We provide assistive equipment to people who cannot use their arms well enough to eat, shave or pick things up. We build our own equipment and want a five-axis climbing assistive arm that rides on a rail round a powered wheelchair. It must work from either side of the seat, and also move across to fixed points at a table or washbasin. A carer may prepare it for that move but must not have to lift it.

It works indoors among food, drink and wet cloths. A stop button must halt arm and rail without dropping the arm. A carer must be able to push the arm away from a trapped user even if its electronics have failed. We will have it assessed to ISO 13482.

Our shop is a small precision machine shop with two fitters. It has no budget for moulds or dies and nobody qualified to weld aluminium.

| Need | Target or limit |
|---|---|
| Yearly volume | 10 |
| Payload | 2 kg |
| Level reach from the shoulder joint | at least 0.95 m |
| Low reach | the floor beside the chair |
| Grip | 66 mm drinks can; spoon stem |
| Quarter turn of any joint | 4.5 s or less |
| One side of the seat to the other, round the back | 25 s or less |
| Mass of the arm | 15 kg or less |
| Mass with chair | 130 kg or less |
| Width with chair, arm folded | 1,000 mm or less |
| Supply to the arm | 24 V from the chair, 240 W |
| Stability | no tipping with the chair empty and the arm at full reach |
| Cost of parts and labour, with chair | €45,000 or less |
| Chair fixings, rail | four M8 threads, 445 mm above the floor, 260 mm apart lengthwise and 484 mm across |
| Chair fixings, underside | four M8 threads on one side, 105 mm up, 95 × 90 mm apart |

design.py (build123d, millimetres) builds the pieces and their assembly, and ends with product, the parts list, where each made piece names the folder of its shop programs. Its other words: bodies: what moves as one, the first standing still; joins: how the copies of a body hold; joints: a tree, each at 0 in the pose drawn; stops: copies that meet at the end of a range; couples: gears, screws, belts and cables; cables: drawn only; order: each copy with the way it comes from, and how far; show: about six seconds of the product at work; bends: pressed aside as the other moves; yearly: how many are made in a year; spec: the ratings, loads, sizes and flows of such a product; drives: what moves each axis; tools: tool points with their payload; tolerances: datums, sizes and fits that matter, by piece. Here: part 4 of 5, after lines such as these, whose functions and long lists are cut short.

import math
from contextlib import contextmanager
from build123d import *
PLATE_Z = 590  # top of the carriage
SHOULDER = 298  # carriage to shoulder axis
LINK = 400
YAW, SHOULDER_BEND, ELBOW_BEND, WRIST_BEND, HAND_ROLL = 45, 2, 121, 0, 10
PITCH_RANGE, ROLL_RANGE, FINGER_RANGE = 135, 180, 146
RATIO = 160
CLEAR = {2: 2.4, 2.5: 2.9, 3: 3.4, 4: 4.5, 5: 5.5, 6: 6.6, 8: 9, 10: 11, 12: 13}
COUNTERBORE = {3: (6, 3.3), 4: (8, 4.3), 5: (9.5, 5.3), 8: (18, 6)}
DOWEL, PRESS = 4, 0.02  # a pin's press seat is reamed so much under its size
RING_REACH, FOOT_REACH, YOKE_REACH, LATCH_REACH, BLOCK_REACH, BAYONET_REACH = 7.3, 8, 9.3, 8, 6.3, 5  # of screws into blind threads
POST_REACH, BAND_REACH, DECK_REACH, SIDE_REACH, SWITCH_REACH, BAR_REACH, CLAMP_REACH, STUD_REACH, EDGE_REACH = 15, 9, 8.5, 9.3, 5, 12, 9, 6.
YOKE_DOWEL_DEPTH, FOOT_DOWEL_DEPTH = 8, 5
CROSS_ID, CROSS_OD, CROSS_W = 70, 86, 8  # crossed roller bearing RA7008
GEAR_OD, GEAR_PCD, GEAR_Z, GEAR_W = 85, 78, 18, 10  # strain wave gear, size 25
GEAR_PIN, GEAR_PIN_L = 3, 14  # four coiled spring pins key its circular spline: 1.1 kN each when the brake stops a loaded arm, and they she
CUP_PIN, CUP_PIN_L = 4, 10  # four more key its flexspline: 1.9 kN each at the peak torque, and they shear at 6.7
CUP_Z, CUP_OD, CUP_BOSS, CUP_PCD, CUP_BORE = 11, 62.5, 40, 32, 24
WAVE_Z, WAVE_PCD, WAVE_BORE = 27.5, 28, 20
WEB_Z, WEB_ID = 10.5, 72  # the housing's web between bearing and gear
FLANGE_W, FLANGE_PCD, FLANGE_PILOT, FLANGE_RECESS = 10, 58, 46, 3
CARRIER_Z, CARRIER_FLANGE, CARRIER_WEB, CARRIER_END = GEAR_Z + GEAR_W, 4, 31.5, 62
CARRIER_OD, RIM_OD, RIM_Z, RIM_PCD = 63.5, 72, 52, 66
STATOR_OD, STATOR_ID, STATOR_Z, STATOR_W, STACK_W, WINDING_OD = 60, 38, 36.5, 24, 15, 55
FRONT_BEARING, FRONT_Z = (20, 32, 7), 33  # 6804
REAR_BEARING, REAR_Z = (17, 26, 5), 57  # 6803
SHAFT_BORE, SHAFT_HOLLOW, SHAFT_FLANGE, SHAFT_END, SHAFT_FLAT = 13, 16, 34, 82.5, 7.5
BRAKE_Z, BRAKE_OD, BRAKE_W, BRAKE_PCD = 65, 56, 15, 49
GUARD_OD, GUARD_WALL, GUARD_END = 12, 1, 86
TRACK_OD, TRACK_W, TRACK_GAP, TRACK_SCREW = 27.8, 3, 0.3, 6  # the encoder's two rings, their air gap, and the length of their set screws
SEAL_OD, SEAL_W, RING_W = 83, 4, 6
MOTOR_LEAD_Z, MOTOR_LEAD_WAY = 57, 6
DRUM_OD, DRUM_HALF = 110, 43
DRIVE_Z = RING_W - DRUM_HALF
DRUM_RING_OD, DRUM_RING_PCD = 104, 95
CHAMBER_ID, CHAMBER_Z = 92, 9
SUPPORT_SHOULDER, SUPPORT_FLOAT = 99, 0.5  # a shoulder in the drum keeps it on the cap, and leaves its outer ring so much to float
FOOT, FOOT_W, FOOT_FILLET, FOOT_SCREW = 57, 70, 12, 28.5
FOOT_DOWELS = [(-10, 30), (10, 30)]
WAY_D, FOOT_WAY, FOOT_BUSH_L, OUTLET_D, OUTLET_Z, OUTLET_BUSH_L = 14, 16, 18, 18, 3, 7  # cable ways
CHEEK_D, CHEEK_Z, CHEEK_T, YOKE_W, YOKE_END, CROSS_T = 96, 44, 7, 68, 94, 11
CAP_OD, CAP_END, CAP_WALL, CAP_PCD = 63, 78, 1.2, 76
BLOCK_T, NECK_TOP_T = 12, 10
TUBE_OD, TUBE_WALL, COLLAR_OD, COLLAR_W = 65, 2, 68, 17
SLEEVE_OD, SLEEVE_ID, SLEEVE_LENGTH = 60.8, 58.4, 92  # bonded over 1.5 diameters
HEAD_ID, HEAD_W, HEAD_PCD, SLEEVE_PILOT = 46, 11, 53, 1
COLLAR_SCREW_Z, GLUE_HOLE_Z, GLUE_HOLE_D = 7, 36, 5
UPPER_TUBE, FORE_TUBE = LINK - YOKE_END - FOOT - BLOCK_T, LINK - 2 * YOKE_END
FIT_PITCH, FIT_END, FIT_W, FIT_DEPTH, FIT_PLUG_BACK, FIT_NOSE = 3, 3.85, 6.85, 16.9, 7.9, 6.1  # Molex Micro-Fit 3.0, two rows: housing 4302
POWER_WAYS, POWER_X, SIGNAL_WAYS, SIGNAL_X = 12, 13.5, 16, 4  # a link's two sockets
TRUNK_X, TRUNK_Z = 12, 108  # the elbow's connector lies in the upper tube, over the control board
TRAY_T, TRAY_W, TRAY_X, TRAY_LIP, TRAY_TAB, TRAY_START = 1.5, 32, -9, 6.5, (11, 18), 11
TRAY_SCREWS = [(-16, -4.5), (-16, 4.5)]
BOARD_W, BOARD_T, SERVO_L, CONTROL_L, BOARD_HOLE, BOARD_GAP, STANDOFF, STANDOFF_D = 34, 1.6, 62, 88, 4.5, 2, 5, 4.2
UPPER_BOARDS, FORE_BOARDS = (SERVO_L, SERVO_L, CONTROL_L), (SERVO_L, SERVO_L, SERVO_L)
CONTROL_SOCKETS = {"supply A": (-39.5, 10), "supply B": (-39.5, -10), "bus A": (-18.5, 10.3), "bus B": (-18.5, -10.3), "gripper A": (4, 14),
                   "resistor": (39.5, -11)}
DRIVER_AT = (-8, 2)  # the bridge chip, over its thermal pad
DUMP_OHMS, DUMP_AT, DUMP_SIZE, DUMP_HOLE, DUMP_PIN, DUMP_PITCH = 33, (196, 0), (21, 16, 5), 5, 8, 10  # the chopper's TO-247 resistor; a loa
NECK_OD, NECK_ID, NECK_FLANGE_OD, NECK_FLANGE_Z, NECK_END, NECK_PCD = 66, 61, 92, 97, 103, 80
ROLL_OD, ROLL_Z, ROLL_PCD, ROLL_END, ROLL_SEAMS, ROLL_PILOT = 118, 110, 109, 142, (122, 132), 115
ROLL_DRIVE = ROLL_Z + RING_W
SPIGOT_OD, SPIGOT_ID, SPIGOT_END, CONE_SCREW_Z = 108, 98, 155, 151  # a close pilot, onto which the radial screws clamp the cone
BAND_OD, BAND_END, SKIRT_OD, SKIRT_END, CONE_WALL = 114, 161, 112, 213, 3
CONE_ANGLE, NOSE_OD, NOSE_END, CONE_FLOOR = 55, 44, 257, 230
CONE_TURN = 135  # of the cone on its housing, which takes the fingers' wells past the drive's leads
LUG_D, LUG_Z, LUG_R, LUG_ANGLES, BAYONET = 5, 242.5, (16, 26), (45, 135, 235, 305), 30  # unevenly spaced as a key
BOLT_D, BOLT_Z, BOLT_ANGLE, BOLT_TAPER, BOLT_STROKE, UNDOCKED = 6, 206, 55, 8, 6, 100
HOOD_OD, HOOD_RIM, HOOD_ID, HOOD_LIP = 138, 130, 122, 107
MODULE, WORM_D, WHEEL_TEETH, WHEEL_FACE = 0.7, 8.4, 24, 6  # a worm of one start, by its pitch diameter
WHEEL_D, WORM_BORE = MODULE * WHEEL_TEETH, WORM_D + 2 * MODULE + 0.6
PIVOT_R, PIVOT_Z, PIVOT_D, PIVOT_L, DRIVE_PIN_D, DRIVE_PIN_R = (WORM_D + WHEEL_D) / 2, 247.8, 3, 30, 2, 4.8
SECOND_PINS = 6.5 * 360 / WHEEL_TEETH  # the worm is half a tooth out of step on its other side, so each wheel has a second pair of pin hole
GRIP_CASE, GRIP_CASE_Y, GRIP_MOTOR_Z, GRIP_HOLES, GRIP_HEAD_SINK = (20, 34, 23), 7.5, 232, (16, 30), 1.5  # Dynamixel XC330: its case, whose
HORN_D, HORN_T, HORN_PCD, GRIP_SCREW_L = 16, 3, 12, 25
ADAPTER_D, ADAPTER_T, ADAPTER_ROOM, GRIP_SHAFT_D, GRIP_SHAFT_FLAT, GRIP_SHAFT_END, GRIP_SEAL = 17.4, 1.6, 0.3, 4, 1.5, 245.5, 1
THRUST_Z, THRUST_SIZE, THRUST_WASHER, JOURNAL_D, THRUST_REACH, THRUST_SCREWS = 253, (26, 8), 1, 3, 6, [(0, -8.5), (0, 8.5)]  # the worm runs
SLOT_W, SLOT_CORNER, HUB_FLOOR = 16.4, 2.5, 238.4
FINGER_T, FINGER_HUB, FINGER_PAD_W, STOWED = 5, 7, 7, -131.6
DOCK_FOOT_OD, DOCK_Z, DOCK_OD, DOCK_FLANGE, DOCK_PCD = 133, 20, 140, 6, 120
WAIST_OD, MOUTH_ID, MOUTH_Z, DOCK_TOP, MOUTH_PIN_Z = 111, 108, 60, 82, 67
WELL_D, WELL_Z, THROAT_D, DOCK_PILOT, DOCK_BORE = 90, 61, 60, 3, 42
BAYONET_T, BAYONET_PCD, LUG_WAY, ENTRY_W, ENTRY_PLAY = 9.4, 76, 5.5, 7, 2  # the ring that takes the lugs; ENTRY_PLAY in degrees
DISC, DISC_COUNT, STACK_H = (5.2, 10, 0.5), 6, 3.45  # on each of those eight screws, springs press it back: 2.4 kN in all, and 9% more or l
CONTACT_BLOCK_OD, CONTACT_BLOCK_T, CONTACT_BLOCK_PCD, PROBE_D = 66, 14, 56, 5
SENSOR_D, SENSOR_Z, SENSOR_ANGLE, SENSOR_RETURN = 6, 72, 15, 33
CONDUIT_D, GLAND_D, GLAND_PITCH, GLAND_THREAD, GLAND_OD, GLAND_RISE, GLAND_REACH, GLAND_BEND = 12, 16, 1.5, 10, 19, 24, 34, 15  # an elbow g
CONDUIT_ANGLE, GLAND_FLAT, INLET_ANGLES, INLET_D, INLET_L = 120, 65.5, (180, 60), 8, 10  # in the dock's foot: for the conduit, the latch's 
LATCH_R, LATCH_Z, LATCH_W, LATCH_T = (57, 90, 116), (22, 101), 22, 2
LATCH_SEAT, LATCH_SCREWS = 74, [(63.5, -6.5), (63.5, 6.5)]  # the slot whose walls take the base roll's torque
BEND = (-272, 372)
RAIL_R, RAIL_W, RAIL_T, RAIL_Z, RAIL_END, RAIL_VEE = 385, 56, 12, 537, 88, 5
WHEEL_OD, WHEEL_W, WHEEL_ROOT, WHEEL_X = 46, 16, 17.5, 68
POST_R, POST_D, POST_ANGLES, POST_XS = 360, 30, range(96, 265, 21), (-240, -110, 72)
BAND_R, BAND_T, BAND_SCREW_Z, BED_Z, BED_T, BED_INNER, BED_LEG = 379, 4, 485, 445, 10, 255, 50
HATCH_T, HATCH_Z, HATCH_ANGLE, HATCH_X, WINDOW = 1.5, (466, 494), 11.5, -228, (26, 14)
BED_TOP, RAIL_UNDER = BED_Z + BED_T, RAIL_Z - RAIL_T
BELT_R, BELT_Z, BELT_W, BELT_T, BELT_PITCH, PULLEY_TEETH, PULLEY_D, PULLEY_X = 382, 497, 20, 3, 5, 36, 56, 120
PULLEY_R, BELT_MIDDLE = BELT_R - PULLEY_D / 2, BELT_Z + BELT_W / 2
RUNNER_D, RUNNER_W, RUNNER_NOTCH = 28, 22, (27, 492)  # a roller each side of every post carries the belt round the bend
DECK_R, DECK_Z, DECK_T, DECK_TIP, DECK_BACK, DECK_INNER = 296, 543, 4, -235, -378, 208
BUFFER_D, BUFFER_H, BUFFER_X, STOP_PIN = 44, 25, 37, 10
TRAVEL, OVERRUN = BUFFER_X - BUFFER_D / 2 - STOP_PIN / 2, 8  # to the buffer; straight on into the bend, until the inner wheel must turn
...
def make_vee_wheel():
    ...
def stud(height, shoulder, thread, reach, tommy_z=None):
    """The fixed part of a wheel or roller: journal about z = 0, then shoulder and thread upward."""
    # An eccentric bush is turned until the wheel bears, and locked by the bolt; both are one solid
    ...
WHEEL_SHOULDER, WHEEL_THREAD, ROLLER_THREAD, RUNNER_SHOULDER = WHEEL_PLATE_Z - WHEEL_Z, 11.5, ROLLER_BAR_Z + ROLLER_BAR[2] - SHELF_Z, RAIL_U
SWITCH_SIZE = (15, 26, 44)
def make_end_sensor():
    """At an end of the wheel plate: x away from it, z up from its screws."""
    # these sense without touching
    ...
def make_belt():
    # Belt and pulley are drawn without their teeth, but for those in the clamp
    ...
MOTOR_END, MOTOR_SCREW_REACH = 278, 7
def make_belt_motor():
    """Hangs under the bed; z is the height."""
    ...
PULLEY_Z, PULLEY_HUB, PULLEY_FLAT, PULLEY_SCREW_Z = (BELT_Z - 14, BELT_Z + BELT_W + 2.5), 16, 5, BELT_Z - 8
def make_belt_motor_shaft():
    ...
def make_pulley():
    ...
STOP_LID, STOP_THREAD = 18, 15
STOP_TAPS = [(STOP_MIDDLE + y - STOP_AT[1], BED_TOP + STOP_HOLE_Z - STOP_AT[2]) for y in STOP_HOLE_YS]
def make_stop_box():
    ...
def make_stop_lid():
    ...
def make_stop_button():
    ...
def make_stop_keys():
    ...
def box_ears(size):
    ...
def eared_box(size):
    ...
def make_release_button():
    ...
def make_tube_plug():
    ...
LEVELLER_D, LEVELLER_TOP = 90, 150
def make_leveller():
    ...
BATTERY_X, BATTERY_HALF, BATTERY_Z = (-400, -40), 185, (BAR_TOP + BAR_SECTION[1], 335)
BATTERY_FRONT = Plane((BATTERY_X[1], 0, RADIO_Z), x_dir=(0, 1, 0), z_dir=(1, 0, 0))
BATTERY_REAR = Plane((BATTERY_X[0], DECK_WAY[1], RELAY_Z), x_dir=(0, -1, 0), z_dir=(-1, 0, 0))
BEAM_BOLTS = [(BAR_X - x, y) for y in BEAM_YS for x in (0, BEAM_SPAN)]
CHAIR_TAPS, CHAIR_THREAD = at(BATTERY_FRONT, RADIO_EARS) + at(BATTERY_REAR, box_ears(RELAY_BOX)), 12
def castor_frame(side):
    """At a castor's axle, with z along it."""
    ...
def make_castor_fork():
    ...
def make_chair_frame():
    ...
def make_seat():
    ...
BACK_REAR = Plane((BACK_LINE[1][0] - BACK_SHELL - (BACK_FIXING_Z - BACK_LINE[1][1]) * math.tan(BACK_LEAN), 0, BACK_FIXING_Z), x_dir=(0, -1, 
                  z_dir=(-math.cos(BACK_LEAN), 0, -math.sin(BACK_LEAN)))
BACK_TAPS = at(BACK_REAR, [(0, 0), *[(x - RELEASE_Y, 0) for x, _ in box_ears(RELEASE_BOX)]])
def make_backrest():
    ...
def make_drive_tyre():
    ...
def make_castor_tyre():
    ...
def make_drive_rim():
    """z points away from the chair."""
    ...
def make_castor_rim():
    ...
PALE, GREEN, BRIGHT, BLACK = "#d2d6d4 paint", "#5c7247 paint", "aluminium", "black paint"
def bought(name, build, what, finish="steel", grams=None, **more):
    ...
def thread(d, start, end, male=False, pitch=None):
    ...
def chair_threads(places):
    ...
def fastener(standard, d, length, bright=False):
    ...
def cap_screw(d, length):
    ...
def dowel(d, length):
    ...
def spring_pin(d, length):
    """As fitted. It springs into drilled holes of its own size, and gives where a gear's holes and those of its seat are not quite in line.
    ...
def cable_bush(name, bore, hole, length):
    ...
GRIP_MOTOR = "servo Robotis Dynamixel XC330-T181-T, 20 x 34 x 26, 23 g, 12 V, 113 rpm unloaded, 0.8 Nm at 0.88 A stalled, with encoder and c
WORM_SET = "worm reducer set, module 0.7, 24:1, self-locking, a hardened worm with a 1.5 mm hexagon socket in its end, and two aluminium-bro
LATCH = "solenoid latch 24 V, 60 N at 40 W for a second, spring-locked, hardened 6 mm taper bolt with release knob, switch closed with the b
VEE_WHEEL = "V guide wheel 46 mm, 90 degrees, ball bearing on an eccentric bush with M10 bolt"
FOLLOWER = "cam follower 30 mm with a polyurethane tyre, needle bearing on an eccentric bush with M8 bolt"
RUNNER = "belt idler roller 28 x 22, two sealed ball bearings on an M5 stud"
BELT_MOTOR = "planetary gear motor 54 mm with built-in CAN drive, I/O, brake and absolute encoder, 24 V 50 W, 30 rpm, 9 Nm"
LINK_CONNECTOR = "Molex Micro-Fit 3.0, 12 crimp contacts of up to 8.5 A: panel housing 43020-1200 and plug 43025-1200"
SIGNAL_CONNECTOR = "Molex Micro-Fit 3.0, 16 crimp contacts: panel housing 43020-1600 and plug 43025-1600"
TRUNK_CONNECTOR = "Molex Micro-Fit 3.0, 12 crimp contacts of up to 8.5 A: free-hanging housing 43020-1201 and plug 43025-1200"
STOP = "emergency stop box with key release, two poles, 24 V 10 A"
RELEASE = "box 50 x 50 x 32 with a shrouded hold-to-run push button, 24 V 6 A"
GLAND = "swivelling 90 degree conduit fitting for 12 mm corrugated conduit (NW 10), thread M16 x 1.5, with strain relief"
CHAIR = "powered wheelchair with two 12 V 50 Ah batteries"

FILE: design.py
bought("Gripper motor shaft", make_gripper_shaft, GRIP_MOTOR, "black plastic", 1, threads=[thread(2, (*spot, HORN_END), (*spot, GRIP_MOTOR_Z + 0.2)) for spot in HORN_SCREWS])
bought("Shaft seal", lambda: Solid.make_torus((GRIP_SHAFT_D + GRIP_SEAL) / 2, GRIP_SEAL / 2), f"ORING {GRIP_SHAFT_D}x{GRIP_SEAL}", "black rubber", material="rubber NBR")
bought("Worm", make_worm, WORM_SET, grams=5)
bought("Worm wheel", make_worm_wheel, WORM_SET, "bronze", 9)
bought("Thrust washer", lambda: turned(ring(GRIP_SHAFT_D + 0.2, WORM_BORE - 1.4, HUB_FLOOR, WORM_Z[0])), "bronze thrust washer 4.2 x 9 x 1", "bronze")
bought("Spring contact", lambda: turned([(0, BLOCK_Z), (PROBE_D / 2 + 0.04, BLOCK_Z, 0.3), (PROBE_D / 2 + 0.04, BLOCK_TOP), (3.2, BLOCK_TOP), (3.2, BLOCK_TOP + 1), (1.5, BLOCK_TOP + 1),
                                         (1.5, SHOULDER - NOSE_END, 0.8), (0, SHOULDER - NOSE_END)]),
       "spring-loaded contact probe 5 mm with barbed shank, 20 A, drawn pressed 2 mm", "brass", 3)
bought("Seat sensor", make_seat_sensor, "plunger switch M6, 24 V 1 A, domed plunger for side approach, 1.5 mm stroke, drawn pressed 1 mm", "stainless steel", 6,
       threads=[thread(SENSOR_D, (0, 0, SENSOR_FACE), (0, 0, SPIGOT_R), True)])
bought("Spring stack", make_spring_stack, "six disc springs DIN 2093 A 10 x 5.2 x 0.5 in series, 4.5 high when free, drawn pressed to 3.45: 305 N", "blackened steel", 1.4)
bought("Shoulder screw", make_shoulder_screw, "shoulder screw 5 x 10, thread M4 x 5", "stainless steel", threads=[thread(4, (0, 0, 0), (0, 0, -BAYONET_REACH), True)])
bought("Dog-point screw M6x16", make_dog_screw, "set screw with dog point M6 x 16, ISO 4028", "stainless steel", threads=[thread(6, (0, 0, 0), (0, 0, DOG_L - DOG_SCREW_L), True)])
bought("Latch", make_latch, LATCH, "#35363a paint", 130)
bought("Latch bolt", make_latch_bolt, LATCH, grams=16)
bought("Latch bush", make_latch_bush, "hardened taper locating bush 10 x 6 for a 6 mm index bolt", grams=3)
bought("Vee wheel", make_vee_wheel, VEE_WHEEL, grams=130)
bought("Wheel stud", lambda: stud(WHEEL_W, WHEEL_SHOULDER, 10, WHEEL_THREAD, TOMMY_Z - WHEEL_Z), VEE_WHEEL, grams=75,
       threads=[thread(10, (0, 0, WHEEL_SHOULDER), (0, 0, WHEEL_SHOULDER + WHEEL_THREAD), True)])
bought("Follower", lambda: turned(ring(12.06, ROLLER_D, -ROLLER_W / 2, ROLLER_W / 2, 0.5)), FOLLOWER, grams=60)
bought("Follower stud", lambda: stud(ROLLER_W, ROLLER_SHOULDER, 8, ROLLER_THREAD), FOLLOWER, grams=25, threads=[thread(8, (0, 0, ROLLER_SHOULDER), (0, 0, ROLLER_SHOULDER + ROLLER_THREAD), True)])
bought("Belt roller", lambda: turned(ring(12.06, RUNNER_D, -RUNNER_W / 2, RUNNER_W / 2, 0.5)), RUNNER, BLACK, 30)
bought("Belt roller stud", lambda: stud(RUNNER_W, RUNNER_SHOULDER, 5, STUD_REACH), RUNNER, grams=30, threads=[thread(5, (0, 0, RUNNER_SHOULDER), (0, 0, RUNNER_SHOULDER + STUD_REACH), True)])
bought("End sensor", make_end_sensor, "photoelectric sensor 24 V, 30 mm range, sees the end of the rail", "#d8dadc plastic", 45)
bought("Belt", make_belt, "endless polyurethane timing belt AT5, 20 wide, with high-flex steel cords, for rollers from 40 mm on its back", "black rubber", 280, material="rubber")
bought("Pulley", make_pulley, f"timing pulley AT5, {PULLEY_TEETH} teeth, 20 wide, bore 12 with flat", BRIGHT, 170,
       threads=[thread(4, (PULLEY_FLAT, 0, PULLEY_SCREW_Z), (PULLEY_HUB, 0, PULLEY_SCREW_Z))])
bought("Belt motor", make_belt_motor, BELT_MOTOR, BLACK, 1500, threads=[thread(5, (*spot, BED_Z), (*spot, BED_Z - MOTOR_SCREW_REACH - 4)) for spot in circle(MOTOR_PCD, 4, 45)])
bought("Belt motor shaft", make_belt_motor_shaft, BELT_MOTOR, grams=90)
bought("Buffer", lambda: turned([(0, -10), (4, -10, 0.6), (4, 0), (BUFFER_D / 2, 0), (BUFFER_D / 2, BUFFER_H, 2), (0, BUFFER_H)]),
       "polyurethane rubber buffer 44 x 25, 90 Shore A, with M8 stud", "#3a3b3d rubber", 60, threads=[thread(8, (0, 0, 0), (0, 0, -10), True)])
bought("Elbow gland", make_elbow_gland, GLAND, "black plastic", 14, threads=[thread(GLAND_D, (0, 0, 0), (0, 0, -GLAND_THREAD), True, GLAND_PITCH)])
bought("Gland nut", lambda: hexagon(*GLAND_NUT, GLAND_D), "gland lock nut M16 x 1.5", "black plastic", 2, threads=[thread(GLAND_D, (0, 0, 0), (0, 0, GLAND_NUT[1]), pitch=GLAND_PITCH)])
bought("Conduit reel", lambda: turned(ring(CLEAR[5], REEL_D, 0, REEL_W, 1)), "spring cord reel 56 x 21, 5 N, 0.8 m of cord", "black plastic", 70)
bought("Relay box", lambda: eared_box(RELAY_BOX), "terminal box 80 x 55 x 36 with a power relay, 24 V coil of 0.1 A, 20 A make contact, and a latching signal relay", "#2c2d30 plastic", 120)
bought("Release box", lambda: eared_box(RELEASE_BOX), RELEASE, "#2c2d30 plastic", 50)
bought("Release button", make_release_button, RELEASE, "#2050b0 plastic", 20)
bought("Stop box", make_stop_box, STOP, "#2c2d30 plastic", 110, threads=[thread(5, (*spot, 0), (*spot, STOP_THREAD)) for spot in STOP_TAPS])
bought("Stop lid", make_stop_lid, STOP, "#f0d020 plastic", 40)
bought("Stop button", make_stop_button, STOP, "#e0401e plastic", 70)
bought("Stop keys", make_stop_keys, STOP, "nickel", 20)
bought("Leveller", make_leveller, "levelling foot 90 mm, M12 x 120", "zinc steel", 480, threads=[thread(12, (0, 0, 32), (0, 0, LEVELLER_TOP), True, 1.75)])
bought("Cover sleeve", lambda: turned(ring(6.4, COVER_SLEEVE - 0.2, 0, COVER_WALL)), "spacer sleeve 6.4 x 9.8 x 3", "stainless steel")
bought("Washer M6", lambda: turned(ring(6.4, 12, 0, WASHER_M6)), "ISO7089 M6", "stainless steel")
bought("Idler washer", lambda: turned(ring(*IDLER_WASHER[:2], 0, IDLER_WASHER[2])), "hardened clamping washer 8.4 x 23 x 4, DIN 6340", "blackened steel")
bought("Jack screw", lambda: hexagon(*JACK_HEAD, shank=(6, JACK_L)), f"ISO4017 M6x{JACK_L}", "stainless steel")
bought("Cover peg", lambda: hexagon(7, PEG_L, 4, (4, PEG_THREAD)), f"hexagon spacer M4 x {PEG_L}, male and female", "stainless steel", threads=[thread(4, (0, 0, 0), (0, 0, -PEG_THREAD), True)])
bought("Tube plug", make_tube_plug, "ribbed end plug for tube 45 x 25 x 3", "black plastic", 6)
bought("Tube spacer", lambda: turned(ring(8.5, 15, BAR_SECTION[2], BAR_SECTION[1] - BAR_SECTION[2])), "spacer sleeve 8.5 x 15 x 19", BRIGHT)
bought("Leveller spacer", lambda: turned(ring(13, 20, BAR_SECTION[2], BAR_SECTION[1] - BAR_SECTION[2])), "spacer sleeve 13 x 20 x 19", BRIGHT)
cable_bush("Outlet bush", OUTLET_D - 2, OUTLET_D, OUTLET_BUSH_L)
cable_bush("Foot bush", WAY_D - 2, WAY_D, FOOT_BUSH_L)
cable_bush("Lead bush", MOTOR_LEAD_WAY - 2, MOTOR_LEAD_WAY, 6)
cable_bush("Inlet bush", INLET_D - 2, INLET_D, INLET_L)
cable_bush("Antenna bush", GLUE_HOLE_D - 2, GLUE_HOLE_D, 3)
bought("Link socket", lambda: fit_socket(POWER_WAYS), LINK_CONNECTOR, "black plastic", 3, material="nylon PA66")
bought("Link plug", lambda: fit_plug(POWER_WAYS), LINK_CONNECTOR, "black plastic", 2.5, material="nylon PA66")
bought("Signal socket", lambda: fit_socket(SIGNAL_WAYS), SIGNAL_CONNECTOR, "black plastic", 4, material="nylon PA66")
bought("Signal plug", lambda: fit_plug(SIGNAL_WAYS), SIGNAL_CONNECTOR, "black plastic", 3, material="nylon PA66")
bought("Trunk plug", lambda: fit_plug(POWER_WAYS), TRUNK_CONNECTOR, "black plastic", 2.5, material="nylon PA66")
bought("Trunk socket", lambda: fit_socket(POWER_WAYS, False), TRUNK_CONNECTOR, "black plastic", 3, material="nylon PA66")
bought("Fuse holder", lambda: block((0, FUSE_SIZE[0]), (-FUSE_SIZE[1] / 2, FUSE_SIZE[1] / 2), (0, FUSE_SIZE[2])), "self-adhesive holder with three blade fuses: 10, 5 and 5 A", "black plastic", 35)
bought("Nut M12", lambda: hexagon(18, NUT_H, 12), "ISO4032 M12", "zinc steel")
bought("Nut M3", lambda: hexagon(5.5, 2.4, 3), "ISO4032 M3", "zinc steel")
bought("Stem cap", lambda: turned([(0, 2), (8, 2, 1.5), (8, -22), (5.8, -22), (5.8, 0), (0, 0)]), "soft thread protection cap 12 mm", "white plastic", 2, material="TPE")
bought("Chair frame", make_chair_frame, CHAIR, BLACK, 62000, threads=[*[thread(8, (x + BEND[0], y, BED_Z), (x + BEND[0], y, BED_Z - 20)) for x, y in EAR_SCREWS],
                                                                     *[thread(8, (x, y - BEND[1], BATTERY_Z[0]), (x, y - BEND[1], BATTERY_Z[0] + 20)) for x, y in BEAM_BOLTS],
                                                                     *chair_threads(CHAIR_TAPS)])
bought("Seat", make_seat, CHAIR, "#24262a rubber", 2000)
bought("Backrest", make_backrest, CHAIR, "#1e2024 rubber", 3500, threads=chair_threads(BACK_TAPS))
bought("Drive tyre", make_drive_tyre, CHAIR, "#9a9a7c rubber", 1800)
bought("Drive rim", make_drive_rim, CHAIR, BLACK, 1400)
bought("Castor tyre", make_castor_tyre, CHAIR, "#9a9a7c rubber", 900)
bought("Castor rim", make_castor_rim, CHAIR, BLACK, 450)
bought("Castor fork", make_castor_fork, CHAIR, BLACK, 800)


# ======== Where the copies stand, and the order in which they go together; every screw goes in with threadlocker
PLACES, BODIES, JOINS, JOINTS, COUPLES, DRIVES, STOPS, CABLES = {}, {"chair": []}, [], [], [], [], [], []
ORDER = [[]]
UP, DOWN = (0, 0, 1), (0, 0, -1)
HERE = Location()
OUT_OF_DOCK = {"latch": BOLT_STROKE, "bayonet.turn": BAYONET, "bayonet.slide": UNDOCKED}  # the docked end keeps its fingers stowed


def point(frame, *spot):
    return [round(v, 3) for v in (frame * Pos(*spot)).position]


def way(frame, direction=UP):
    return [round(v, 6) for v in (frame * Pos(*direction)).position - frame.position]


def copy(piece, body, place):
    PLACES.setdefault(piece, []).append(place)
    name = f"{piece}-{len(PLACES[piece])}"
    BODIES.setdefault(body, []).append(name)
    return name


def step(names, frame=None, side=UP, travel=120, **more):
    """One step of the order: these copies come from that side of the frame."""
    ORDER[-1].append({"put": list(names), **({"from": way(frame, side), "travel": travel} if frame else {}), **more})
    return list(names)


def put(piece, body, place, side=UP, travel=120):
    return step([copy(piece, body, place)], place if side else None, side, travel)[0]


def put_all(piece, body, places, side=UP, travel=120):
    """Copies that all come from the same side."""
    return step([copy(piece, body, place) for place in places], places[0], side, travel)


def put_each(piece, body, places, side=UP, travel=40):
    return [put(piece, body, place, side, travel) for place in places]


def screw_down(piece, body, frame, plane, spots, travel=120):
    return put_all(piece, body, [frame * spot for spot in at(plane, spots)], UP, travel)


def put_bearing(name, inner_body, outer_body, place, side):
    return step([copy(f"{name} inner ring", inner_body, place), copy(f"{name} outer ring", outer_body, place)], place, side)


def join(kind, one, *others):
    JOINS.extend([one, other, kind] for other in others)


@contextmanager
def group(name):
    """What is put inside is built aside."""
    ORDER.append([])
    yield
    steps = ORDER.pop()
    ORDER[-1].append({"group": name, "steps": steps})


def hinge(name, on, moves, frame, side=UP, **more):
    JOINTS.append({"name": name, "type": "hinge", "on": on, "moves": moves, "at": point(frame), "axis": way(frame, side), **more})

def drive_train(axis, housing, shell, frame, output, turned_frame, ring, ring_screws, sign):
    """Motor, gear, brake and encoder of one axis, into its housing. frame is fast to the body shell, turned_frame to the body output."""
    rotor = f"{axis} rotor"
    with group(f"{axis} output"):
        flange = put("Output flange", output, turned_frame, None)
        inner = put_bearing("Output bearing", output, shell, turned_frame, DOWN)[0]
        join("press", flange, inner, put(dowel(DOWEL, 12), output, turned_frame * Pos(*OUTPUT_DOWEL, -6), DOWN))
        flexspline = put("Flexspline", output, turned_frame)
        join("press", flange, *put_all(spring_pin(CUP_PIN, CUP_PIN_L), output, [turned_frame * Pos(*spot, CUP_Z + 3 - CUP_PIN_L) for spot in CUP_PINS]))
        screw_down(cap_screw(4, 10), output, turned_frame, top(CUP_Z + 3), circle(CUP_PCD, 8))
    step([f"@{axis} output"], frame, DOWN)
    clamp = put(ring, shell, ring_screws[0], DOWN)
    screw_down(cap_screw(3, 10), shell, ring_screws[0], under(ring_screws[1] + COUNTERBORE[3][1]), ring_screws[2])
    join("press", clamp, put("Lip seal", shell, frame * Pos(0, 0, -RING_W), DOWN))
    join("press", housing, *put_all(spring_pin(GEAR_PIN, GEAR_PIN_L), shell, [frame * Pos(*spot, WEB_Z + 0.5) for spot in GEAR_PINS]))
    put("Circular spline", shell, frame)
    with group(f"{axis} motor"):
        carrier = put("Motor carrier", shell, frame, None)
        front = put_bearing("Front bearing", rotor, shell, frame * Pos(0, 0, FRONT_Z), UP)
        shaft = put("Motor shaft", rotor, frame, DOWN)
        steady = put("Steady bush", rotor, frame, DOWN)
        magnets, stator = put("Rotor", rotor, frame), put("Stator", shell, frame)
        join("glue", carrier, put("Lead bush", shell, frame * radial(STATOR_OD / 2 + 0.1, 0, MOTOR_LEAD_Z), UP, 20))
        rear = put_bearing("Rear bearing", rotor, shell, frame * Pos(0, 0, REAR_Z), UP)
        put("Wave washer", shell, frame)
        put("Rear plate", shell, frame)
        screw_down(cap_screw(3, 8), shell, frame, top(BRAKE_Z), circle(RIM_PCD, 4, 45))
        step([copy("Brake", shell, frame), copy("Brake disc", rotor, frame)], frame)
        screw_down(cap_screw(3, 16), shell, frame, top(BRAKE_SEAT), circle(BRAKE_PCD, 3, 60))
        wave = put("Wave generator", rotor, frame, DOWN)
        screw_down(cap_screw(3, 6), rotor, frame, under(WAVE_Z - 3), circle(WAVE_PCD, 4))
    step([f"@{axis} motor"], frame)
    screw_down(cap_screw(3, 20), shell, frame, top(CARRIER_Z + CARRIER_FLANGE), circle(GEAR_PCD, 8))
    join("glue", flange, put("Guard tube", output, turned_frame))  # last, so that the adhesive sets with the tube centred in its bush
    for piece, body, seat, z in (("Encoder motor ring", rotor, SHAFT_FLAT, TRACK_ZS[0]), ("Encoder output ring", output, GUARD_OD / 2, TRACK_ZS[1])):  # they come off again for a new brake disc
        put(piece, body, frame)
        put(fastener("ISO4026", 2, TRACK_SCREW), body, frame * radial(seat + TRACK_SCREW, 0, z), UP, 20)
    put("Encoder", shell, frame)
    screw_down(cap_screw(2.5, 16), shell, frame, top(ENCODER_END), ENCODER_SCREWS)
    join("press", shaft, front[0], rear[0], steady)
    join("glue", shaft, magnets)
    join("glue", carrier, stator)
    hinge(rotor, shell, rotor, frame * Pos(0, 0, FRONT_Z + FRONT_BEARING[2] / 2))
    COUPLES.append({"follows": rotor, "drive": axis, "ratio": sign * RATIO, "between": [wave, flexspline], "unit": True})
    DRIVES.append({"joint": axis, "by": [stator, magnets], "rated": 75, "peak": 120, "speed": 25, "brake": True})


def pitch_unit(axis, shell, frame, output, yoke, sign):
    """A drum with its drive and both cheeks."""
    drum = put("Drum", shell, frame, None)
    join("glue", drum, put("Outlet bush", shell, frame * radial(CHAMBER_ID / 2, 90, OUTLET_Z), UP, 30), put("Foot bush", shell, foot_frame(frame) * Pos(0, FOOT_WAY, SUPPORT_SHOULDER / 2), UP, 30))
    put(fastener("ISO7380", 4, 5), shell, frame * VENT, UP, 30)
    inside = Pos(0, 0, DRIVE_Z)
    drive_train(axis, drum, shell, frame * inside, output, yoke * inside, "Drum ring", (frame, -DRUM_HALF, circle(DRUM_RING_PCD, 8)), sign)
    put("Far cheek", output, yoke, DOWN)
    screw_down(cap_screw(5, 18), output, yoke, under(COUNTERBORE[5][1] - CHEEK_Z - CHEEK_T), circle(FLANGE_PCD, 6))
    with group(f"{axis} cap"):
        cap = put("Cap", output, yoke, None)
        join("press", cap, put_bearing("Support bearing", output, shell, yoke * Pos(0, 0, CAP_Z), DOWN)[0])
        put("Near cheek", output, yoke)
        screw_down(cap_screw(3, 10), output, yoke, top(CHEEK_Z + CHEEK_T - COUNTERBORE[3][1]), circle(CAP_PCD, 4, 45))
    step([f"@{axis} cap"], yoke)
    join("press", drum, *put_all(dowel(DOWEL, 10), shell, [foot_frame(frame) * Pos(*spot, FOOT - FOOT_DOWEL_DEPTH) for spot in FOOT_DOWELS]))


def foot_frame(drum):
    return drum * Rot(90, 0, 0)


def plate_frame(yoke):
    return yoke * Rot(-90, 0, 0)


def connector_frames(plate):
    """Both connectors of a cross plate, with their latches outward."""
    return {"Link": plate * Pos(POWER_X, 0, PLATE_FACE), "Signal": plate * Pos(SIGNAL_X, 0, PLATE_FACE) * Rot(0, 0, 180)}


def cross_plate(body, frame):
    plate = put("Cross plate", body, frame, None)
    join("snap", plate, *[put(f"{kind} socket", body, place, UP, 30) for kind, place in connector_frames(frame).items()])
    return plate


def close_yoke(body, yoke, plate, socket_at):
    """Pins and screws both cheeks to the cross plate, and plugs the joint's leads into its sockets."""
    for side in (yoke, yoke * Rot(0, 180, 0)):
        join("press", plate, *put_all(dowel(DOWEL, 14), body, [side * Pos(*spot, CHEEK_Z - YOKE_DOWEL_DEPTH) for spot in YOKE_DOWELS]))
        screw_down(cap_screw(4, 12), body, side, top(CHEEK_Z + CHEEK_T - COUNTERBORE[4][1]), YOKE_SCREWS)
    for kind, place in connector_frames(socket_at).items():
        step([copy(f"{kind} plug", body, place)], path=[way(place, (0, 0, -FIT_NOSE - 1)), way(socket_at, (-70, 0, 0))])


def gripper(end, frame):
    """A cone with its lugs, contacts and fingers."""
    body, worm_body = f"cone {end}", f"worm {end}"
    cone = put("Cone", body, frame, None)
    lugs = put_each(dowel(LUG_D, LUG_R[1] - LUG_R[0]), body, [frame * radial(LUG_R[0], a, LUG_Z) for a in LUG_ANGLES], UP, 60)
    catch = put("Latch bush", body, frame * radial(0, BOLT_ANGLE, BOLT_Z), UP, 30)
    pads = [frame * Pos(*spot, NOSE_END) for spot in CONTACT_SPOTS]
    bushes = put_all("Contact bush", body, pads)
    join("press", cone, *lugs, catch)
    join("glue", cone, *bushes, *put_all("Finger well", body, [frame * Rot(0, 0, a) for a in FINGER_ANGLES], DOWN))
    for bush, pin in zip(bushes, put_all("Contact pin", body, pads)):
        join("glue", bush, pin)
    with group(f"servo {end}"):
        motor = step([copy("Gripper motor", body, frame), copy("Gripper motor shaft", worm_body, frame)])
        put("Worm shaft", worm_body, frame)
        screw_down(fastener("ISO10642", 2, 4), worm_body, frame, top(HORN_END + ADAPTER_T), HORN_SCREWS, 30)
    step([f"@servo {end}"], frame, DOWN)
    screw_down(cap_screw(2, GRIP_SCREW_L), body, frame, under(GRIP_BACK + GRIP_HEAD_SINK), mirrored(GRIP_SCREWS))
    put("Shaft seal", body, frame * Pos(0, 0, (HORN_FLOOR + HUB_FLOOR) / 2))
    put("Thrust washer", body, frame)
    worm = put("Worm", worm_body, frame)
    hinge(worm_body, body, worm_body, frame * Pos(0, 0, GRIP_MOTOR_Z - 2))
    for k, angle in enumerate(FINGER_ANGLES, 1):
        finger, pivot = f"finger {end}{k}", frame * finger_frame(angle)
        flank = pivot * Rot(0, 0, STOWED) * Pos(0, 0, -FINGER_W / 2)
        with group(finger):
            first = put("Finger plate", finger, flank, None)
            pins = put_all(dowel(DRIVE_PIN_D, FINGER_W), finger, [flank * Pos(*spot) for spot in DRIVE_PINS])
            wheel = put("Worm wheel", finger, flank * Pos(0, 0, FINGER_T) * Rot(0, 0, 0 if k == 1 else -SECOND_PINS))
            second = put("Finger plate", finger, flank * Pos(0, 0, FINGER_W - FINGER_T))
            if k == 1:
                join("glue", put("Thumb pad", finger, flank, (-1, 0, 0), 30), first, second)
            else:
                for plate, z in ((first, 0), (second, FINGER_W - FINGER_PAD_W)):
                    join("glue", plate, put("Finger pad", finger, flank * Pos(0, 0, z), (-1, 0, 0), 30))
        step([f"@{finger}"], frame)
        for pin in pins:
            join("press", pin, first, wheel, second)
        join("press", cone, put(dowel(PIVOT_D, PIVOT_L), body, pivot * Pos(0, 0, -PIVOT_L / 2), UP, 80))
        hinge(finger, body, finger, pivot, range=[0, FINGER_RANGE], **({"after": OUT_OF_DOCK} if end == "A" else {}))
        COUPLES.append({"follows": worm_body, "drive": finger, "ratio": WHEEL_TEETH, "between": [worm, wheel], "unit": True} if k == 1 else
                       {"follows": finger, "drive": worm_body, "ratio": 1 / WHEEL_TEETH, "between": [wheel, worm], "unit": True})
    put("Thrust plate", body, frame)
    screw_down(fastener("ISO10642", 3, 10), body, frame, top(NOSE_END), THRUST_SCREWS)
    # 0.35 Nm x 24 at 36%, shared by both sides and listed on the thumb: 40 N a side on a can, and with rubber 2.4 times the payload's weight.
    # The servo closes unloaded at 100 rpm, squeezes for a second with 44% of its stall torque, and leaves the holding to the worm. Its current limit sets the peak.
    DRIVES.append({"joint": f"finger {end}1", "by": motor, "rated": 3.0, "peak": 3.5, "speed": 25})
    return cone, lugs, catch


def end_unit(end, axis, pitch_axis, shell, drum, link, yoke, frame, sign):
    """One end of the arm: roll drive, cone, neck and pitch joint."""
    body, neck = f"cone {end}", foot_frame(drum)
    housing = put("Roll housing", body, frame, None)
    inside = Pos(0, 0, ROLL_DRIVE)
    drive_train(axis, housing, body, frame * inside, shell, neck * inside, "Roll cover", (frame, ROLL_Z, circle(ROLL_PCD, 8, ROLL_START)), sign)
    output = put("Roll output", shell, neck, DOWN)
    screw_down(cap_screw(5, 14), shell, neck, under(NECK_END + 2 + COUNTERBORE[5][1]), circle(FLANGE_PCD, 6))
    join("press", output, put(dowel(DOWEL, 12), shell, neck * Pos(*NECK_DOWEL, NECK_FLANGE_Z), DOWN))
    with group(f"gripper {end}"):
        cone = gripper(end, frame * Rot(0, 0, CONE_TURN))
    step([f"@gripper {end}"], frame)
    put_each(cap_screw(3, 8), body, [frame * radial(BAND_OD / 2, a, CONE_SCREW_Z) for a in CONE_SCREW_ANGLES])
    with group(pitch_axis):
        pitch_unit(pitch_axis, shell, drum, link, yoke, -sign)
        put("Neck", shell, neck)
        for spot in square(FOOT_SCREW):
            step([copy(cap_screw(5, 18), shell, neck * Pos(*spot, NECK_Z))], path=[way(neck, (0, 0, 19)), way(neck, (spot[0], spot[1], 0))])
    step([f"@{pitch_axis}"], neck, DOWN)
    for spot in circle(NECK_PCD, 6):
        step([copy(cap_screw(4, 12), shell, neck * Pos(*spot, NECK_FLANGE_Z) * Rot(180, 0, 0))], path=[way(neck, (0, 0, -13)), way(neck, (spot[0], spot[1], 0))])
    return cone


def tray_frame(yoke):
    """x along the link, z away from the boards' tray."""
    return plate_frame(yoke) * Plane((TRAY_X, 0, YOKE_END - SLEEVE_PILOT), x_dir=(0, 0, 1), z_dir=(1, 0, 0)).location


def board_frames(yoke, lengths):
    """The first board is turned round, so that its drive's leads have room to bend."""
    return [tray_frame(yoke) * Pos(x, 0, STANDOFF) * Rot(0, 0, 0 if k else 180) for k, x in enumerate(board_middles(lengths))]


def link(body, yoke, tube, length, tray_piece, lengths):
    """A tube with its sleeves, and the cross plate that carries its boards, which are plugged up before they slide in. Gives the plate and the tube."""
    frame = plate_frame(yoke)
    start = frame * Pos(0, 0, YOKE_END)
    pipe = put(tube, body, start, None)
    for end in (start, start * Pos(0, 0, length) * Rot(180, 0, 0)):
        join("glue", pipe, put("Sleeve", body, end, DOWN), put("Collar", body, end, DOWN))
        put_each(fastener("ISO4026", 4, 8), body, [end * radial(COLLAR_OD / 2, a, COLLAR_SCREW_Z) for a in COLLAR_ANGLES])
    with group(f"{body} boards"):
        plate = cross_plate(body, frame)
        with group(f"{body} tray"):
            sheet = put(tray_piece, body, tray_frame(yoke), None)
            join("press", sheet, *put_all("Standoff", body, [tray_frame(yoke) * Pos(*spot) for spot in standoff_spots(lengths)], DOWN))
            if CONTROL_L in lengths:
                dump_at = tray_frame(yoke) * Pos(*DUMP_AT)
                put(fastener("ISO7380", 3, 10), body, dump_at * Pos(0, 0, TRAY_T), UP, 30)
                put("Brake resistor", body, dump_at, DOWN, 30)  # on thermal paste
                put("Nut M3", body, dump_at * under(-DUMP_SIZE[2]).location, UP, 30)
            boards = board_frames(yoke, lengths)
            join("glue", sheet, *put_all("Thermal pad", body, [b * Pos(*DRIVER_AT, -STANDOFF) for b, n in zip(boards, lengths) if n == SERVO_L]))
            for b, n in zip(boards, lengths):
                put("Servo board" if n == SERVO_L else "Control board", body, b)
            screw_down(fastener("ISO7380", 3, 5), body, tray_frame(yoke), top(STANDOFF + BOARD_T), standoff_spots(lengths))
        step([f"@{body} tray"], frame)
        step([copy(fastener("ISO7380", 3, 10), body, frame * spot) for spot in at(top(YOKE_END - SLEEVE_PILOT + TRAY_T), TRAY_SCREWS)], path=[way(frame, (0, 0, 12)), way(frame, (-30, 0, 0))])
    step([f"@{body} boards"], frame, DOWN, 260)
    screw_down(cap_screw(4, 16), body, frame, under(PLATE_FACE + COUNTERBORE[4][1]), circle(HEAD_PCD, 6))
    return plate, pipe


# The arm's frames: z along each link, the pitch axes along y
DOCK = Pos(0, 0, PLATE_Z)
ON_AXIS, BACK = Rot(90, 0, 0), Rot(0, 180, 0)
TURRET = DOCK * Pos(0, 0, SHOULDER) * Rot(0, 0, YAW)
UPPER = TURRET * Rot(0, SHOULDER_BEND, 0)
ELBOW = UPPER * Pos(0, 0, LINK)
FORE = ELBOW * Rot(0, ELBOW_BEND, 0)
WRIST = FORE * Pos(0, 0, LINK)
SHOULDER_DRUM, SHOULDER_YOKE = TURRET * ON_AXIS, UPPER * ON_AXIS
ELBOW_DRUM, ELBOW_YOKE = ELBOW * ON_AXIS, FORE * ON_AXIS
WRIST_DRUM, WRIST_YOKE = WRIST * Rot(0, WRIST_BEND, 0) * BACK * ON_AXIS, WRIST * BACK * ON_AXIS
WRIST_PLATE = plate_frame(WRIST_YOKE) * Rot(0, 0, 180)
CONE_A = DOCK * Pos(0, 0, SHOULDER) * Rot(180, 0, 0)
CONE_B = foot_frame(WRIST_DRUM) * Rot(0, 0, HAND_ROLL)
MIDDLE, CHAIR_AT = Pos(*BEND), Pos(0, BEND[1])
BED = MIDDLE * Pos(0, 0, BED_TOP)
SIDE = Plane.XZ.offset(-SIDE_INNER).location
LATCH_AT = DOCK * Rot(0, 0, LATCH_ANGLE)
RELAY_AT, REEL_AT = CHAIR_AT * BATTERY_REAR.location, CHAIR_AT * BACK_REAR.location
RELEASE_AT, DECK_GLAND = REEL_AT * Pos(-RELEASE_Y, 0), MIDDLE * Pos(*DECK_WAY, DECK_Z + DECK_T) * Rot(0, 0, DECK_GLAND_TURN)
DOCK_GLAND = DOCK * GLAND_SEAT * Rot(0, 0, 180)
RADIO_AT = CHAIR_AT * BATTERY_FRONT.location
RADIO_BOARD, BOX_ANTENNA = RADIO_AT * under(RADIO_BOARD_Z).location, RADIO_AT * Pos(CONTROL_SOCKETS["antenna"][0] - 10, RADIO_BOX[1] / 2 - RADIO_WALL, RADIO_LEAD_Z + 3)

# Chair and stabiliser
rear_wheels = [CHAIR_AT * Pos(REAR_AT[0], side * REAR_TRACK, REAR_AT[1]) * Rot(-side * 90, 0, 0) for side in (-1, 1)]
castors = [CHAIR_AT * castor_frame(side) for side in (-1, 1)]
chair = step([*[copy(piece, "chair", CHAIR_AT) for piece in ("Chair frame", "Seat", "Backrest")], *[copy(piece, "chair", f) for f in rear_wheels for piece in ("Drive rim", "Drive tyre")],
              *[copy(piece, "chair", f) for f in castors for piece in ("Castor fork", "Castor rim", "Castor tyre")]])
FUSE_AT = Pos(BATTERY_X[1], 240, 270)
join("glue", chair[0], put("Fuse holder", "chair", FUSE_AT, (1, 0, 0), 30))
with group("radio"):
    radio_box = put("Radio box", "chair", RADIO_AT, None)
    join("press", radio_box, *screw_down("Insert M3", "chair", RADIO_BOARD, top(0), RADIO_BOSSES, 40))
    join("glue", radio_box, put("Lead bush", "chair", RADIO_AT * RADIO_WAY, UP, 20), put("Box antenna", "chair", BOX_ANTENNA, DOWN, 40))
    put("Control board", "chair", RADIO_BOARD, UP, 40)
    screw_down(fastener("ISO7380", 3, 5), "chair", RADIO_BOARD, top(BOARD_T), RADIO_BOSSES, 40)
step(["@radio"], RADIO_AT, UP, 60)
screw_down(fastener("ISO7380", 5, 12), "chair", RADIO_AT, top(RADIO_EAR_T), RADIO_EARS, 40)
put("Relay box", "chair", RELAY_AT, UP, 40)
step([copy(piece, "chair", RELEASE_AT) for piece in ("Release box", "Release button")], RELEASE_AT, UP, 40)
for place, size in ((RELAY_AT, RELAY_BOX), (RELEASE_AT, RELEASE_BOX)):
    screw_down(fastener("ISO7380", 5, 12), "chair", place, top(RADIO_EAR_T), box_ears(size), 40)
put("Conduit reel", "chair", REEL_AT, UP, 40)
put(cap_screw(5, 30), "chair", REEL_AT * Pos(0, 0, REEL_W), UP, 40)
put_all("Stabiliser beam", "chair", [Pos(BAR_X + BAR_SECTION[0] / 2, y, BAR_TOP) * Rot(0, 0, 180) for y in BEAM_YS], DOWN)
for bolts, side in ((BEAM_BOLTS[::2], 1), (BEAM_BOLTS[1::2], -1)):
    put_all("Tube spacer", "chair", [Pos(*spot, BAR_TOP) for spot in bolts], (side, 0, 0), 40)
screw_down(cap_screw(8, 40), "chair", HERE, under(BAR_TOP), mirrored(BEAM_BOLTS[1::2]))
with group("stabiliser"):
    bar_under = BAR_TOP - BAR_SECTION[1]
    bar_at = Pos(BAR_X, BAR_Y, bar_under) * Rot(0, 0, 90)
    bar = put("Stabiliser bar", "chair", bar_at, None)
    put_each("Tube spacer", "chair", [Pos(*spot, bar_under) for spot in BEAM_BOLTS[::2]], (0, 1, 0), 140)
    put("Leveller spacer", "chair", Pos(BAR_X, LEVELLER_Y, bar_under), (0, -1, 0), 40)
    join("press", bar, put("Tube plug", "chair", bar_at, (-1, 0, 0), 20))
    with group("leveller"):
        leveller = put("Leveller", "chair", Pos(BAR_X, LEVELLER_Y), None)
        put("Nut M12", "chair", Pos(BAR_X, LEVELLER_Y, bar_under - NUT_H), UP, 150)
    step(["@leveller"], HERE, DOWN, 150)
    put("Nut M12", "chair", Pos(BAR_X, LEVELLER_Y, BAR_TOP))
    join("press", leveller, put("Stem cap", "chair", Pos(BAR_X, LEVELLER_Y, LEVELLER_TOP)))
step(["@stabiliser"], HERE, DOWN, 200)
screw_down(cap_screw(8, 65), "chair", HERE, under(bar_under), mirrored(BEAM_BOLTS[::2]))

# Rail, belt and carriage, built on the bench
BUTTON_M8, BUTTON_M6 = fastener("ISO7380", 8, 25, True), fastener("ISO7380", 6, 12)

with group("rail"):
    put("Bed", "chair", MIDDLE * Pos(0, 0, BED_Z), None)
    put_all("Post", "chair", [BED * f for f in post_frames()])
    studs = put_all("Guide stud", "chair", [BED * Pos(*spot) for spot in GUIDE_SPOTS])
    screw_down(BUTTON_M8, "chair", MIDDLE, under(BED_Z), mirrored([*POST_SPOTS, *GUIDE_SPOTS]))
    with group("idler"):
        studs.append(put("Idler stud", "chair", BED * Pos(*IDLER_AT), None))
        put("Jack screw", "chair", BED * Pos(*IDLER_AT) * radial(IDLER_X - POST_XS[-1] - POST_D / 2 - JACK_HEAD[1], 180, JACK_Z), UP, 30)
    step(["@idler"], HERE)
    screw_down("Idler washer", "chair", MIDDLE, under(BED_Z), mirrored([IDLER_AT]))
    screw_down(cap_screw(8, 30), "chair", MIDDLE, under(BED_Z - IDLER_WASHER[2]), mirrored([IDLER_AT]))
    put("Band", "chair", BED)
    put("Hatch", "chair", BED, (0, -1, 0), 30)
    put_each(BUTTON_M6, "chair", [BED * f * radial(POST_D / 2 + BAND_T + HATCH_T * (k in HATCH_POSTS), 0, BAND_SCREW_Z - BED_TOP) for k, f in enumerate(post_frames())])
    for k, (post, spot) in enumerate(zip(studs, (*GUIDE_SPOTS, IDLER_AT)), 1):
        roller, seat = f"guide roller {k}", BED * Pos(*spot, GUIDE_SEAT)
        rings = put_bearing("Guide bearing", "chair", roller, seat, UP)
        join("glue", post, rings[0])
        join("press", put("Guide roller", roller, BED * Pos(*spot)), rings[1])
        hinge(roller, "chair", roller, seat * Pos(0, 0, PULLEY_BEARING[2] / 2))
    motor_at = MIDDLE * Pos(*PULLEY_AT)
    belt_motor = step([copy("Belt motor", "chair", motor_at), copy("Belt motor shaft", "pulley", motor_at)], HERE, DOWN)
    with group("tower"):
        tower = put("Bearing tower", "chair", motor_at, None)
        rings = put_bearing("Pulley bearing", "pulley", "chair", motor_at * Pos(0, 0, TOWER_SEAT), UP)
    step(["@tower"], HERE)
    join("glue", tower, rings[1])
    join("glue", belt_motor[1], rings[0])
    screw_down(cap_screw(5, 25), "chair", motor_at, top(BED_TOP + TOWER_FLANGE), circle(MOTOR_PCD, 4, 45))
    pulley = put("Pulley", "pulley", motor_at)
    put(fastener("ISO4026", 4, 12), "pulley", motor_at * radial(PULLEY_FLAT + 12, 0, PULLEY_SCREW_Z), UP, 30)
    belt = step([copy("Belt", "chair", MIDDLE * Pos(0, 0, BELT_Z))], in_place="wound")[0]
    with group("belt rollers"):
        put("Rail", "chair", MIDDLE * Pos(0, 0, RAIL_UNDER), None)
        for k, spot in enumerate(RUNNER_SPOTS, 1):
            roller, place = f"belt roller {k}", MIDDLE * Pos(*spot, BELT_MIDDLE)
            step([copy("Belt roller stud", "chair", place), copy("Belt roller", roller, place)], HERE, DOWN, 40)
            hinge(roller, "chair", roller, place)
    step(["@belt rollers"], HERE)
    screw_down(BUTTON_M8, "chair", MIDDLE, top(RAIL_Z), POST_SPOTS)
    screw_down("Buffer", "chair", MIDDLE, top(RAIL_Z), BUFFER_SPOTS)
    put("Deck", "chair", MIDDLE * Pos(0, 0, DECK_Z))
    screw_down(fastener("ISO10642", 4, 12, True), "chair", MIDDLE, top(DECK_Z + DECK_T), GUIDE_SPOTS)
    put("Elbow gland", "chair", DECK_GLAND, UP, 30)
    put("Gland nut", "chair", DECK_GLAND * under(-DECK_T).location, UP, 30)
    with group("carriage"):
        wheel_plate = put("Wheel plate", "carriage", Pos(0, 0, WHEEL_PLATE_Z), None)
        for k, spot in enumerate(WHEEL_SPOTS, 1):
            step([copy("Wheel stud", "carriage", Pos(*spot, WHEEL_Z)), copy("Vee wheel", f"vee wheel {k}", Pos(*spot, WHEEL_Z))], HERE, DOWN)
            hinge(f"vee wheel {k}", "carriage", f"vee wheel {k}", Pos(*spot, WHEEL_Z))
    step(["@carriage"], HERE, (1, 0, 0), 400)
    stop_pin = put(dowel(STOP_PIN, 32), "carriage", Pos(*STOP_PIN_AT, TOP_UNDER - 32))
    join("press", wheel_plate, stop_pin)
    for cover, cover_at, spot, facing in zip(("End cover", "Idler cover"), (HERE, Pos(0, 2 * BEND[1])), COVER_POSTS, (-90, 90)):
        cover_post = BED * Pos(*spot) * Rot(0, 0, facing)
        put("Post", "chair", cover_post)
        screw_down(BUTTON_M8, "chair", MIDDLE, under(BED_Z), mirrored([spot]))
        step([copy(cover, "chair", cover_at)], path=[[0, 0, 15], [6, 0, 0], [0, 0, 100]])
        put("Cover sleeve", "chair", cover_post * radial(POST_D / 2, 0, BAND_SCREW_Z - BED_TOP), UP, 20)
        washer_at = cover_post * radial(POST_D / 2 + COVER_WALL, 0, BAND_SCREW_Z - BED_TOP)
        put("Washer M6", "chair", washer_at, UP, 20)
        put(fastener("ISO7380", 6, 12, True), "chair", washer_at * Pos(0, 0, WASHER_M6))
    jaw = put("Clamp plate", "carriage", Pos(0, JAW_Y, BELT_MIDDLE) * Rot(90, 0, 0), (0, -1, 0))
    clamp = put("Belt clamp", "carriage", Pos(0, SIDE_INNER, BELT_MIDDLE), (0, -1, 0))
    screw_down(cap_screw(3, JAW_SCREW_L), "carriage", SIDE * Pos(0, BELT_MIDDLE), top(-JAW_SEAT), JAW_SCREWS)
    with group("side plate"):
        put("Side plate", "carriage", SIDE, None)
        with group("roller bar"):
            put("Roller bar", "carriage", Pos(0, SIDE_INNER), None)
            for k, spot in enumerate(FOLLOWER_SPOTS, 1):
                step([copy("Follower stud", "carriage", Pos(*spot, ROLLER_Z)), copy("Follower", f"follower {k}", Pos(*spot, ROLLER_Z))], HERE, DOWN)
                hinge(f"follower {k}", "carriage", f"follower {k}", Pos(*spot, ROLLER_Z))
        step(["@roller bar"], SIDE, DOWN)
        screw_down(cap_screw(8, 16), "carriage", SIDE, top(SIDE_T - COUNTERBORE[8][1]), BAR_SCREWS)
    step(["@side plate"], SIDE)
    screw_down(fastener("ISO4762", 5, 14, True), "carriage", SIDE, top(SIDE_T - COUNTERBORE[5][1]), SIDE_SCREWS)
    screw_down(fastener("ISO10642", 5, 16), "carriage", SIDE, top(SIDE_T - TEE_T), CLAMP_SCREWS)
    put("Tee plate", "carriage", SIDE * Pos(0, 0, SIDE_T - TEE_T))
    screw_down(fastener("ISO7380", 4, 8, True), "carriage", SIDE, top(SIDE_T), TEE_SCREWS[:-1])
    screw_down("Cover peg", "carriage", SIDE, top(SIDE_T), TEE_SCREWS[-1:])
    for side in (-1, 1):
        switch = Pos(side * SIDE_W / 2, sum(SWITCH_YS) / 2, WHEEL_PLATE_Z + WHEEL_PLATE_T / 2) * Rot(0, 0, 90 - side * 90)
        put("End sensor", "carriage", switch, (1, 0, 0), 40)
        put_all(cap_screw(3, 20), "carriage", [switch * Pos(SWITCH_SIZE[0], y - sum(SWITCH_YS) / 2, 0) * Rot(0, 90, 0) for y in SWITCH_YS], UP, 40)
step(["@rail"], path=[[0, 0, 2], [-700, 0, 0]])
screw_down(BUTTON_M8, "chair", MIDDLE, top(BED_TOP), EAR_SCREWS)
with group("stop button"):
    stop_at = Plane(STOP_AT, x_dir=(0, 1, 0), z_dir=(1, 0, 0)).location
    step([copy(piece, "chair", stop_at) for piece in ("Stop box", "Stop lid", "Stop button", "Stop keys")])
    put("Stop bracket", "chair", Pos(STOP_AT[0], STOP_MIDDLE, BED_TOP), (-1, 0, 0))
    screw_down(fastener("ISO7380", 5, 16), "chair", stop_at, under(-STOP_T), mirrored(STOP_TAPS))
step(["@stop button"], HERE, (1, 0, 0))
screw_down(fastener("ISO7380", 5, 12), "chair", HERE, top(BED_TOP + STOP_T), STOP_FOOT_SCREWS)

# Dock
put("Top plate", "carriage", DOCK)
screw_down(fastener("ISO10642", 5, 20, True), "carriage", DOCK, top(0), TOP_SCREWS)
with group("dock foot"):
    dock_foot = put("Dock foot", "carriage", DOCK, None)
    put("Elbow gland", "carriage", DOCK_GLAND, UP, 30)
    join("glue", dock_foot, *put_each("Inlet bush", "carriage", [DOCK * inlet * Pos(0, 0, 1 - INLET_L) for inlet in INLETS]))
step(["@dock foot"], DOCK)
with group("contacts"):
    contact_block = put("Contact block", "carriage", DOCK, None)
    join("press", contact_block, *put_all("Spring contact", "carriage", [DOCK * Pos(*spot) for spot in PROBE_SPOTS]))
step(["@contacts"], DOCK)
screw_down(cap_screw(4, 16), "carriage", DOCK, top(BLOCK_TOP - COUNTERBORE[4][1]), BLOCK_SCREWS)
with group("socket"):
    put("Dock socket", "carriage", DOCK, None)
    with group("bayonet ring"):
        bayonet = put("Bayonet ring", "carriage", DOCK * Pos(0, 0, LUG_CEILING), None)
        screw_down("Spring stack", "carriage", DOCK, top(WELL_Z - STACK_H), BAYONET_SCREWS, 20)
    step(["@bayonet ring"], DOCK, DOWN)
    screw_down("Shoulder screw", "carriage", DOCK, under(WELL_Z), mirrored(BAYONET_SCREWS))
step(["@socket"], DOCK)
screw_down(cap_screw(5, 35), "carriage", DOCK, top(DOCK_Z + DOCK_FLANGE), DOCK_SCREWS)
put("Dock mouth", "carriage", DOCK)
put_each("Dog-point screw M6x16", "carriage", [DOCK * radial(SPIGOT_R + DOG_SCREW_L - DOG_L, a, MOUTH_PIN_Z) for a in MOUTH_PIN_ANGLES])
put("Seat sensor", "carriage", DOCK * radial(0, SENSOR_ANGLE, SENSOR_Z), UP, 40)

# Arm
with group("arm"):
    shoulder_plate, upper_tube = link("upper arm", SHOULDER_YOKE, "Upper tube", UPPER_TUBE, "Upper tray", UPPER_BOARDS)
    block_at, antenna_at = foot_frame(ELBOW_DRUM), plate_frame(SHOULDER_YOKE) * Pos(0, 0, YOKE_END + UPPER_TUBE - GLUE_HOLE_Z - 6)
    join("glue", upper_tube, put("Antenna bush", "upper arm", antenna_at * radial(SLEEVE_ID / 2, 0, 6), UP, 30), put("Antenna", "upper arm", antenna_at, (1, 0, 0), 30))
    put("Elbow block", "upper arm", block_at, DOWN)
    screw_down(cap_screw(4, 16), "upper arm", block_at, under(FOOT + BLOCK_T - CROSS_T + COUNTERBORE[4][1]), circle(HEAD_PCD, 6))
    with group("elbow"):
        pitch_unit("elbow", "upper arm", ELBOW_DRUM, "forearm", ELBOW_YOKE, 1)
    trunk_at = block_at * Pos(TRUNK_X, 0, TRUNK_Z) * Rot(0, 0, 180)  # mated in front of the block, and pushed in through its bore
    step([copy(piece, "upper arm", trunk_at) for piece in ("Trunk socket", "Trunk plug")], block_at, DOWN)
    step(["@elbow"], block_at, DOWN)
    for spot in square(FOOT_SCREW):
        step([copy(cap_screw(5, 14), "upper arm", block_at * Pos(*spot, FOOT + BLOCK_T - COUNTERBORE[5][1]))], path=[way(block_at, (0, 0, 21)), way(block_at, (spot[0], 0, 0))])
    with group("forearm"):
        elbow_plate, _ = link("forearm", ELBOW_YOKE, "Forearm tube", FORE_TUBE, "Forearm tray", FORE_BOARDS)
        with group("wrist plate"):  # its sockets have come through the tube on their leads
            wrist_plate = cross_plate("forearm", WRIST_PLATE)
        step(["@wrist plate"], WRIST_PLATE, DOWN)
        screw_down(cap_screw(4, 16), "forearm", WRIST_PLATE, under(PLATE_FACE + COUNTERBORE[4][1]), circle(HEAD_PCD, 6))
    step(["@forearm"], FORE)
    close_yoke("forearm", ELBOW_YOKE, elbow_plate, FORE)
    with group("end A"):
        _, lugs_a, catch_a = end_unit("A", "base roll", "shoulder", "turret", SHOULDER_DRUM, "upper arm", SHOULDER_YOKE, CONE_A, -1)
    step(["@end A"], UPPER, DOWN)
    close_yoke("upper arm", SHOULDER_YOKE, shoulder_plate, UPPER)
    with group("end B"):
        cone_b, _, _ = end_unit("B", "hand roll", "wrist", "wrist", WRIST_DRUM, "forearm", WRIST_YOKE, CONE_B, 1)
    step(["@end B"], FORE)
    close_yoke("forearm", WRIST_YOKE, wrist_plate, WRIST_PLATE)
    hood_at = CONE_B * Rot(0, 0, CONE_TURN)
    put("Hood", "cone B", hood_at)
    put(fastener("ISO4026", 4, 12), "cone B", hood_at * HOOD_SCREW * Pos(0, 0, 12 - (HOOD_OD - SKIRT_OD) / 2), UP, 30)
step(["@arm"], DOCK, UP, UNDOCKED, turn={"at": point(DOCK), "axis": list(UP), "angle": BAYONET})
latch = step([copy("Latch", "carriage", LATCH_AT), copy("Latch bolt", "latch", LATCH_AT * radial(0, 0, LATCH_BOLT_Z))], LATCH_AT, (1, 0, 0), 60)
put("Latch bracket", "carriage", LATCH_AT, (1, 0, 0), 80)
screw_down(cap_screw(4, 35), "carriage", LATCH_AT, top(LATCH_Z[1]), LATCH_SCREWS, 60)

# The axes
hinge("pulley", "chair", "pulley", motor_at * Pos(0, 0, BED_Z))
JOINTS.append({"name": "carriage", "type": "turn-slide", "on": "chair", "moves": "carriage", "at": [0, BEND[1], WHEEL_Z], "axis": [1, 0, 0], "about": [0, 0, 1],
               "range": {"slide": [BEND[0] - OVERRUN, TRAVEL], "turn": [-180, 0]}, "after": {"carriage.slide": BEND[0]}})
JOINTS.append({"name": "latch", "type": "slide", "on": "carriage", "moves": "latch", "at": point(LATCH_AT, LATCH_R[0] + 10, 0, LATCH_BOLT_Z), "axis": way(LATCH_AT, (1, 0, 0)), "range": [0, BOLT_STROKE]})
JOINTS.append({"name": "bayonet", "type": "turn-slide", "on": "carriage", "moves": "cone A", "at": point(DOCK, 0, 0, LUG_CEILING + 1), "axis": list(UP), "comes_out": True,
               "range": {"turn": [0, BAYONET + ENTRY_PLAY], "slide": [0, UNDOCKED]}, "after": {"latch": BOLT_STROKE, "bayonet.turn": BAYONET}, "holds_by": [latch[1], catch_a]})
hinge("base roll", "cone A", "turret", CONE_A * Pos(0, 0, ROLL_DRIVE + CROSS_W / 2), range=[-ROLL_RANGE, ROLL_RANGE])
for name, on, moves, drum, bend in (("shoulder", "turret", "upper arm", SHOULDER_DRUM, SHOULDER_BEND), ("elbow", "upper arm", "forearm", ELBOW_DRUM, ELBOW_BEND), ("wrist", "forearm", "wrist", WRIST_DRUM, WRIST_BEND)):
    hinge(name, on, moves, drum, DOWN, range=[-PITCH_RANGE - bend, PITCH_RANGE - bend])
hinge("hand roll", "wrist", "cone B", CONE_B * Pos(0, 0, ROLL_DRIVE + CROSS_W / 2), range=[-ROLL_RANGE - HAND_ROLL, ROLL_RANGE - HAND_ROLL])
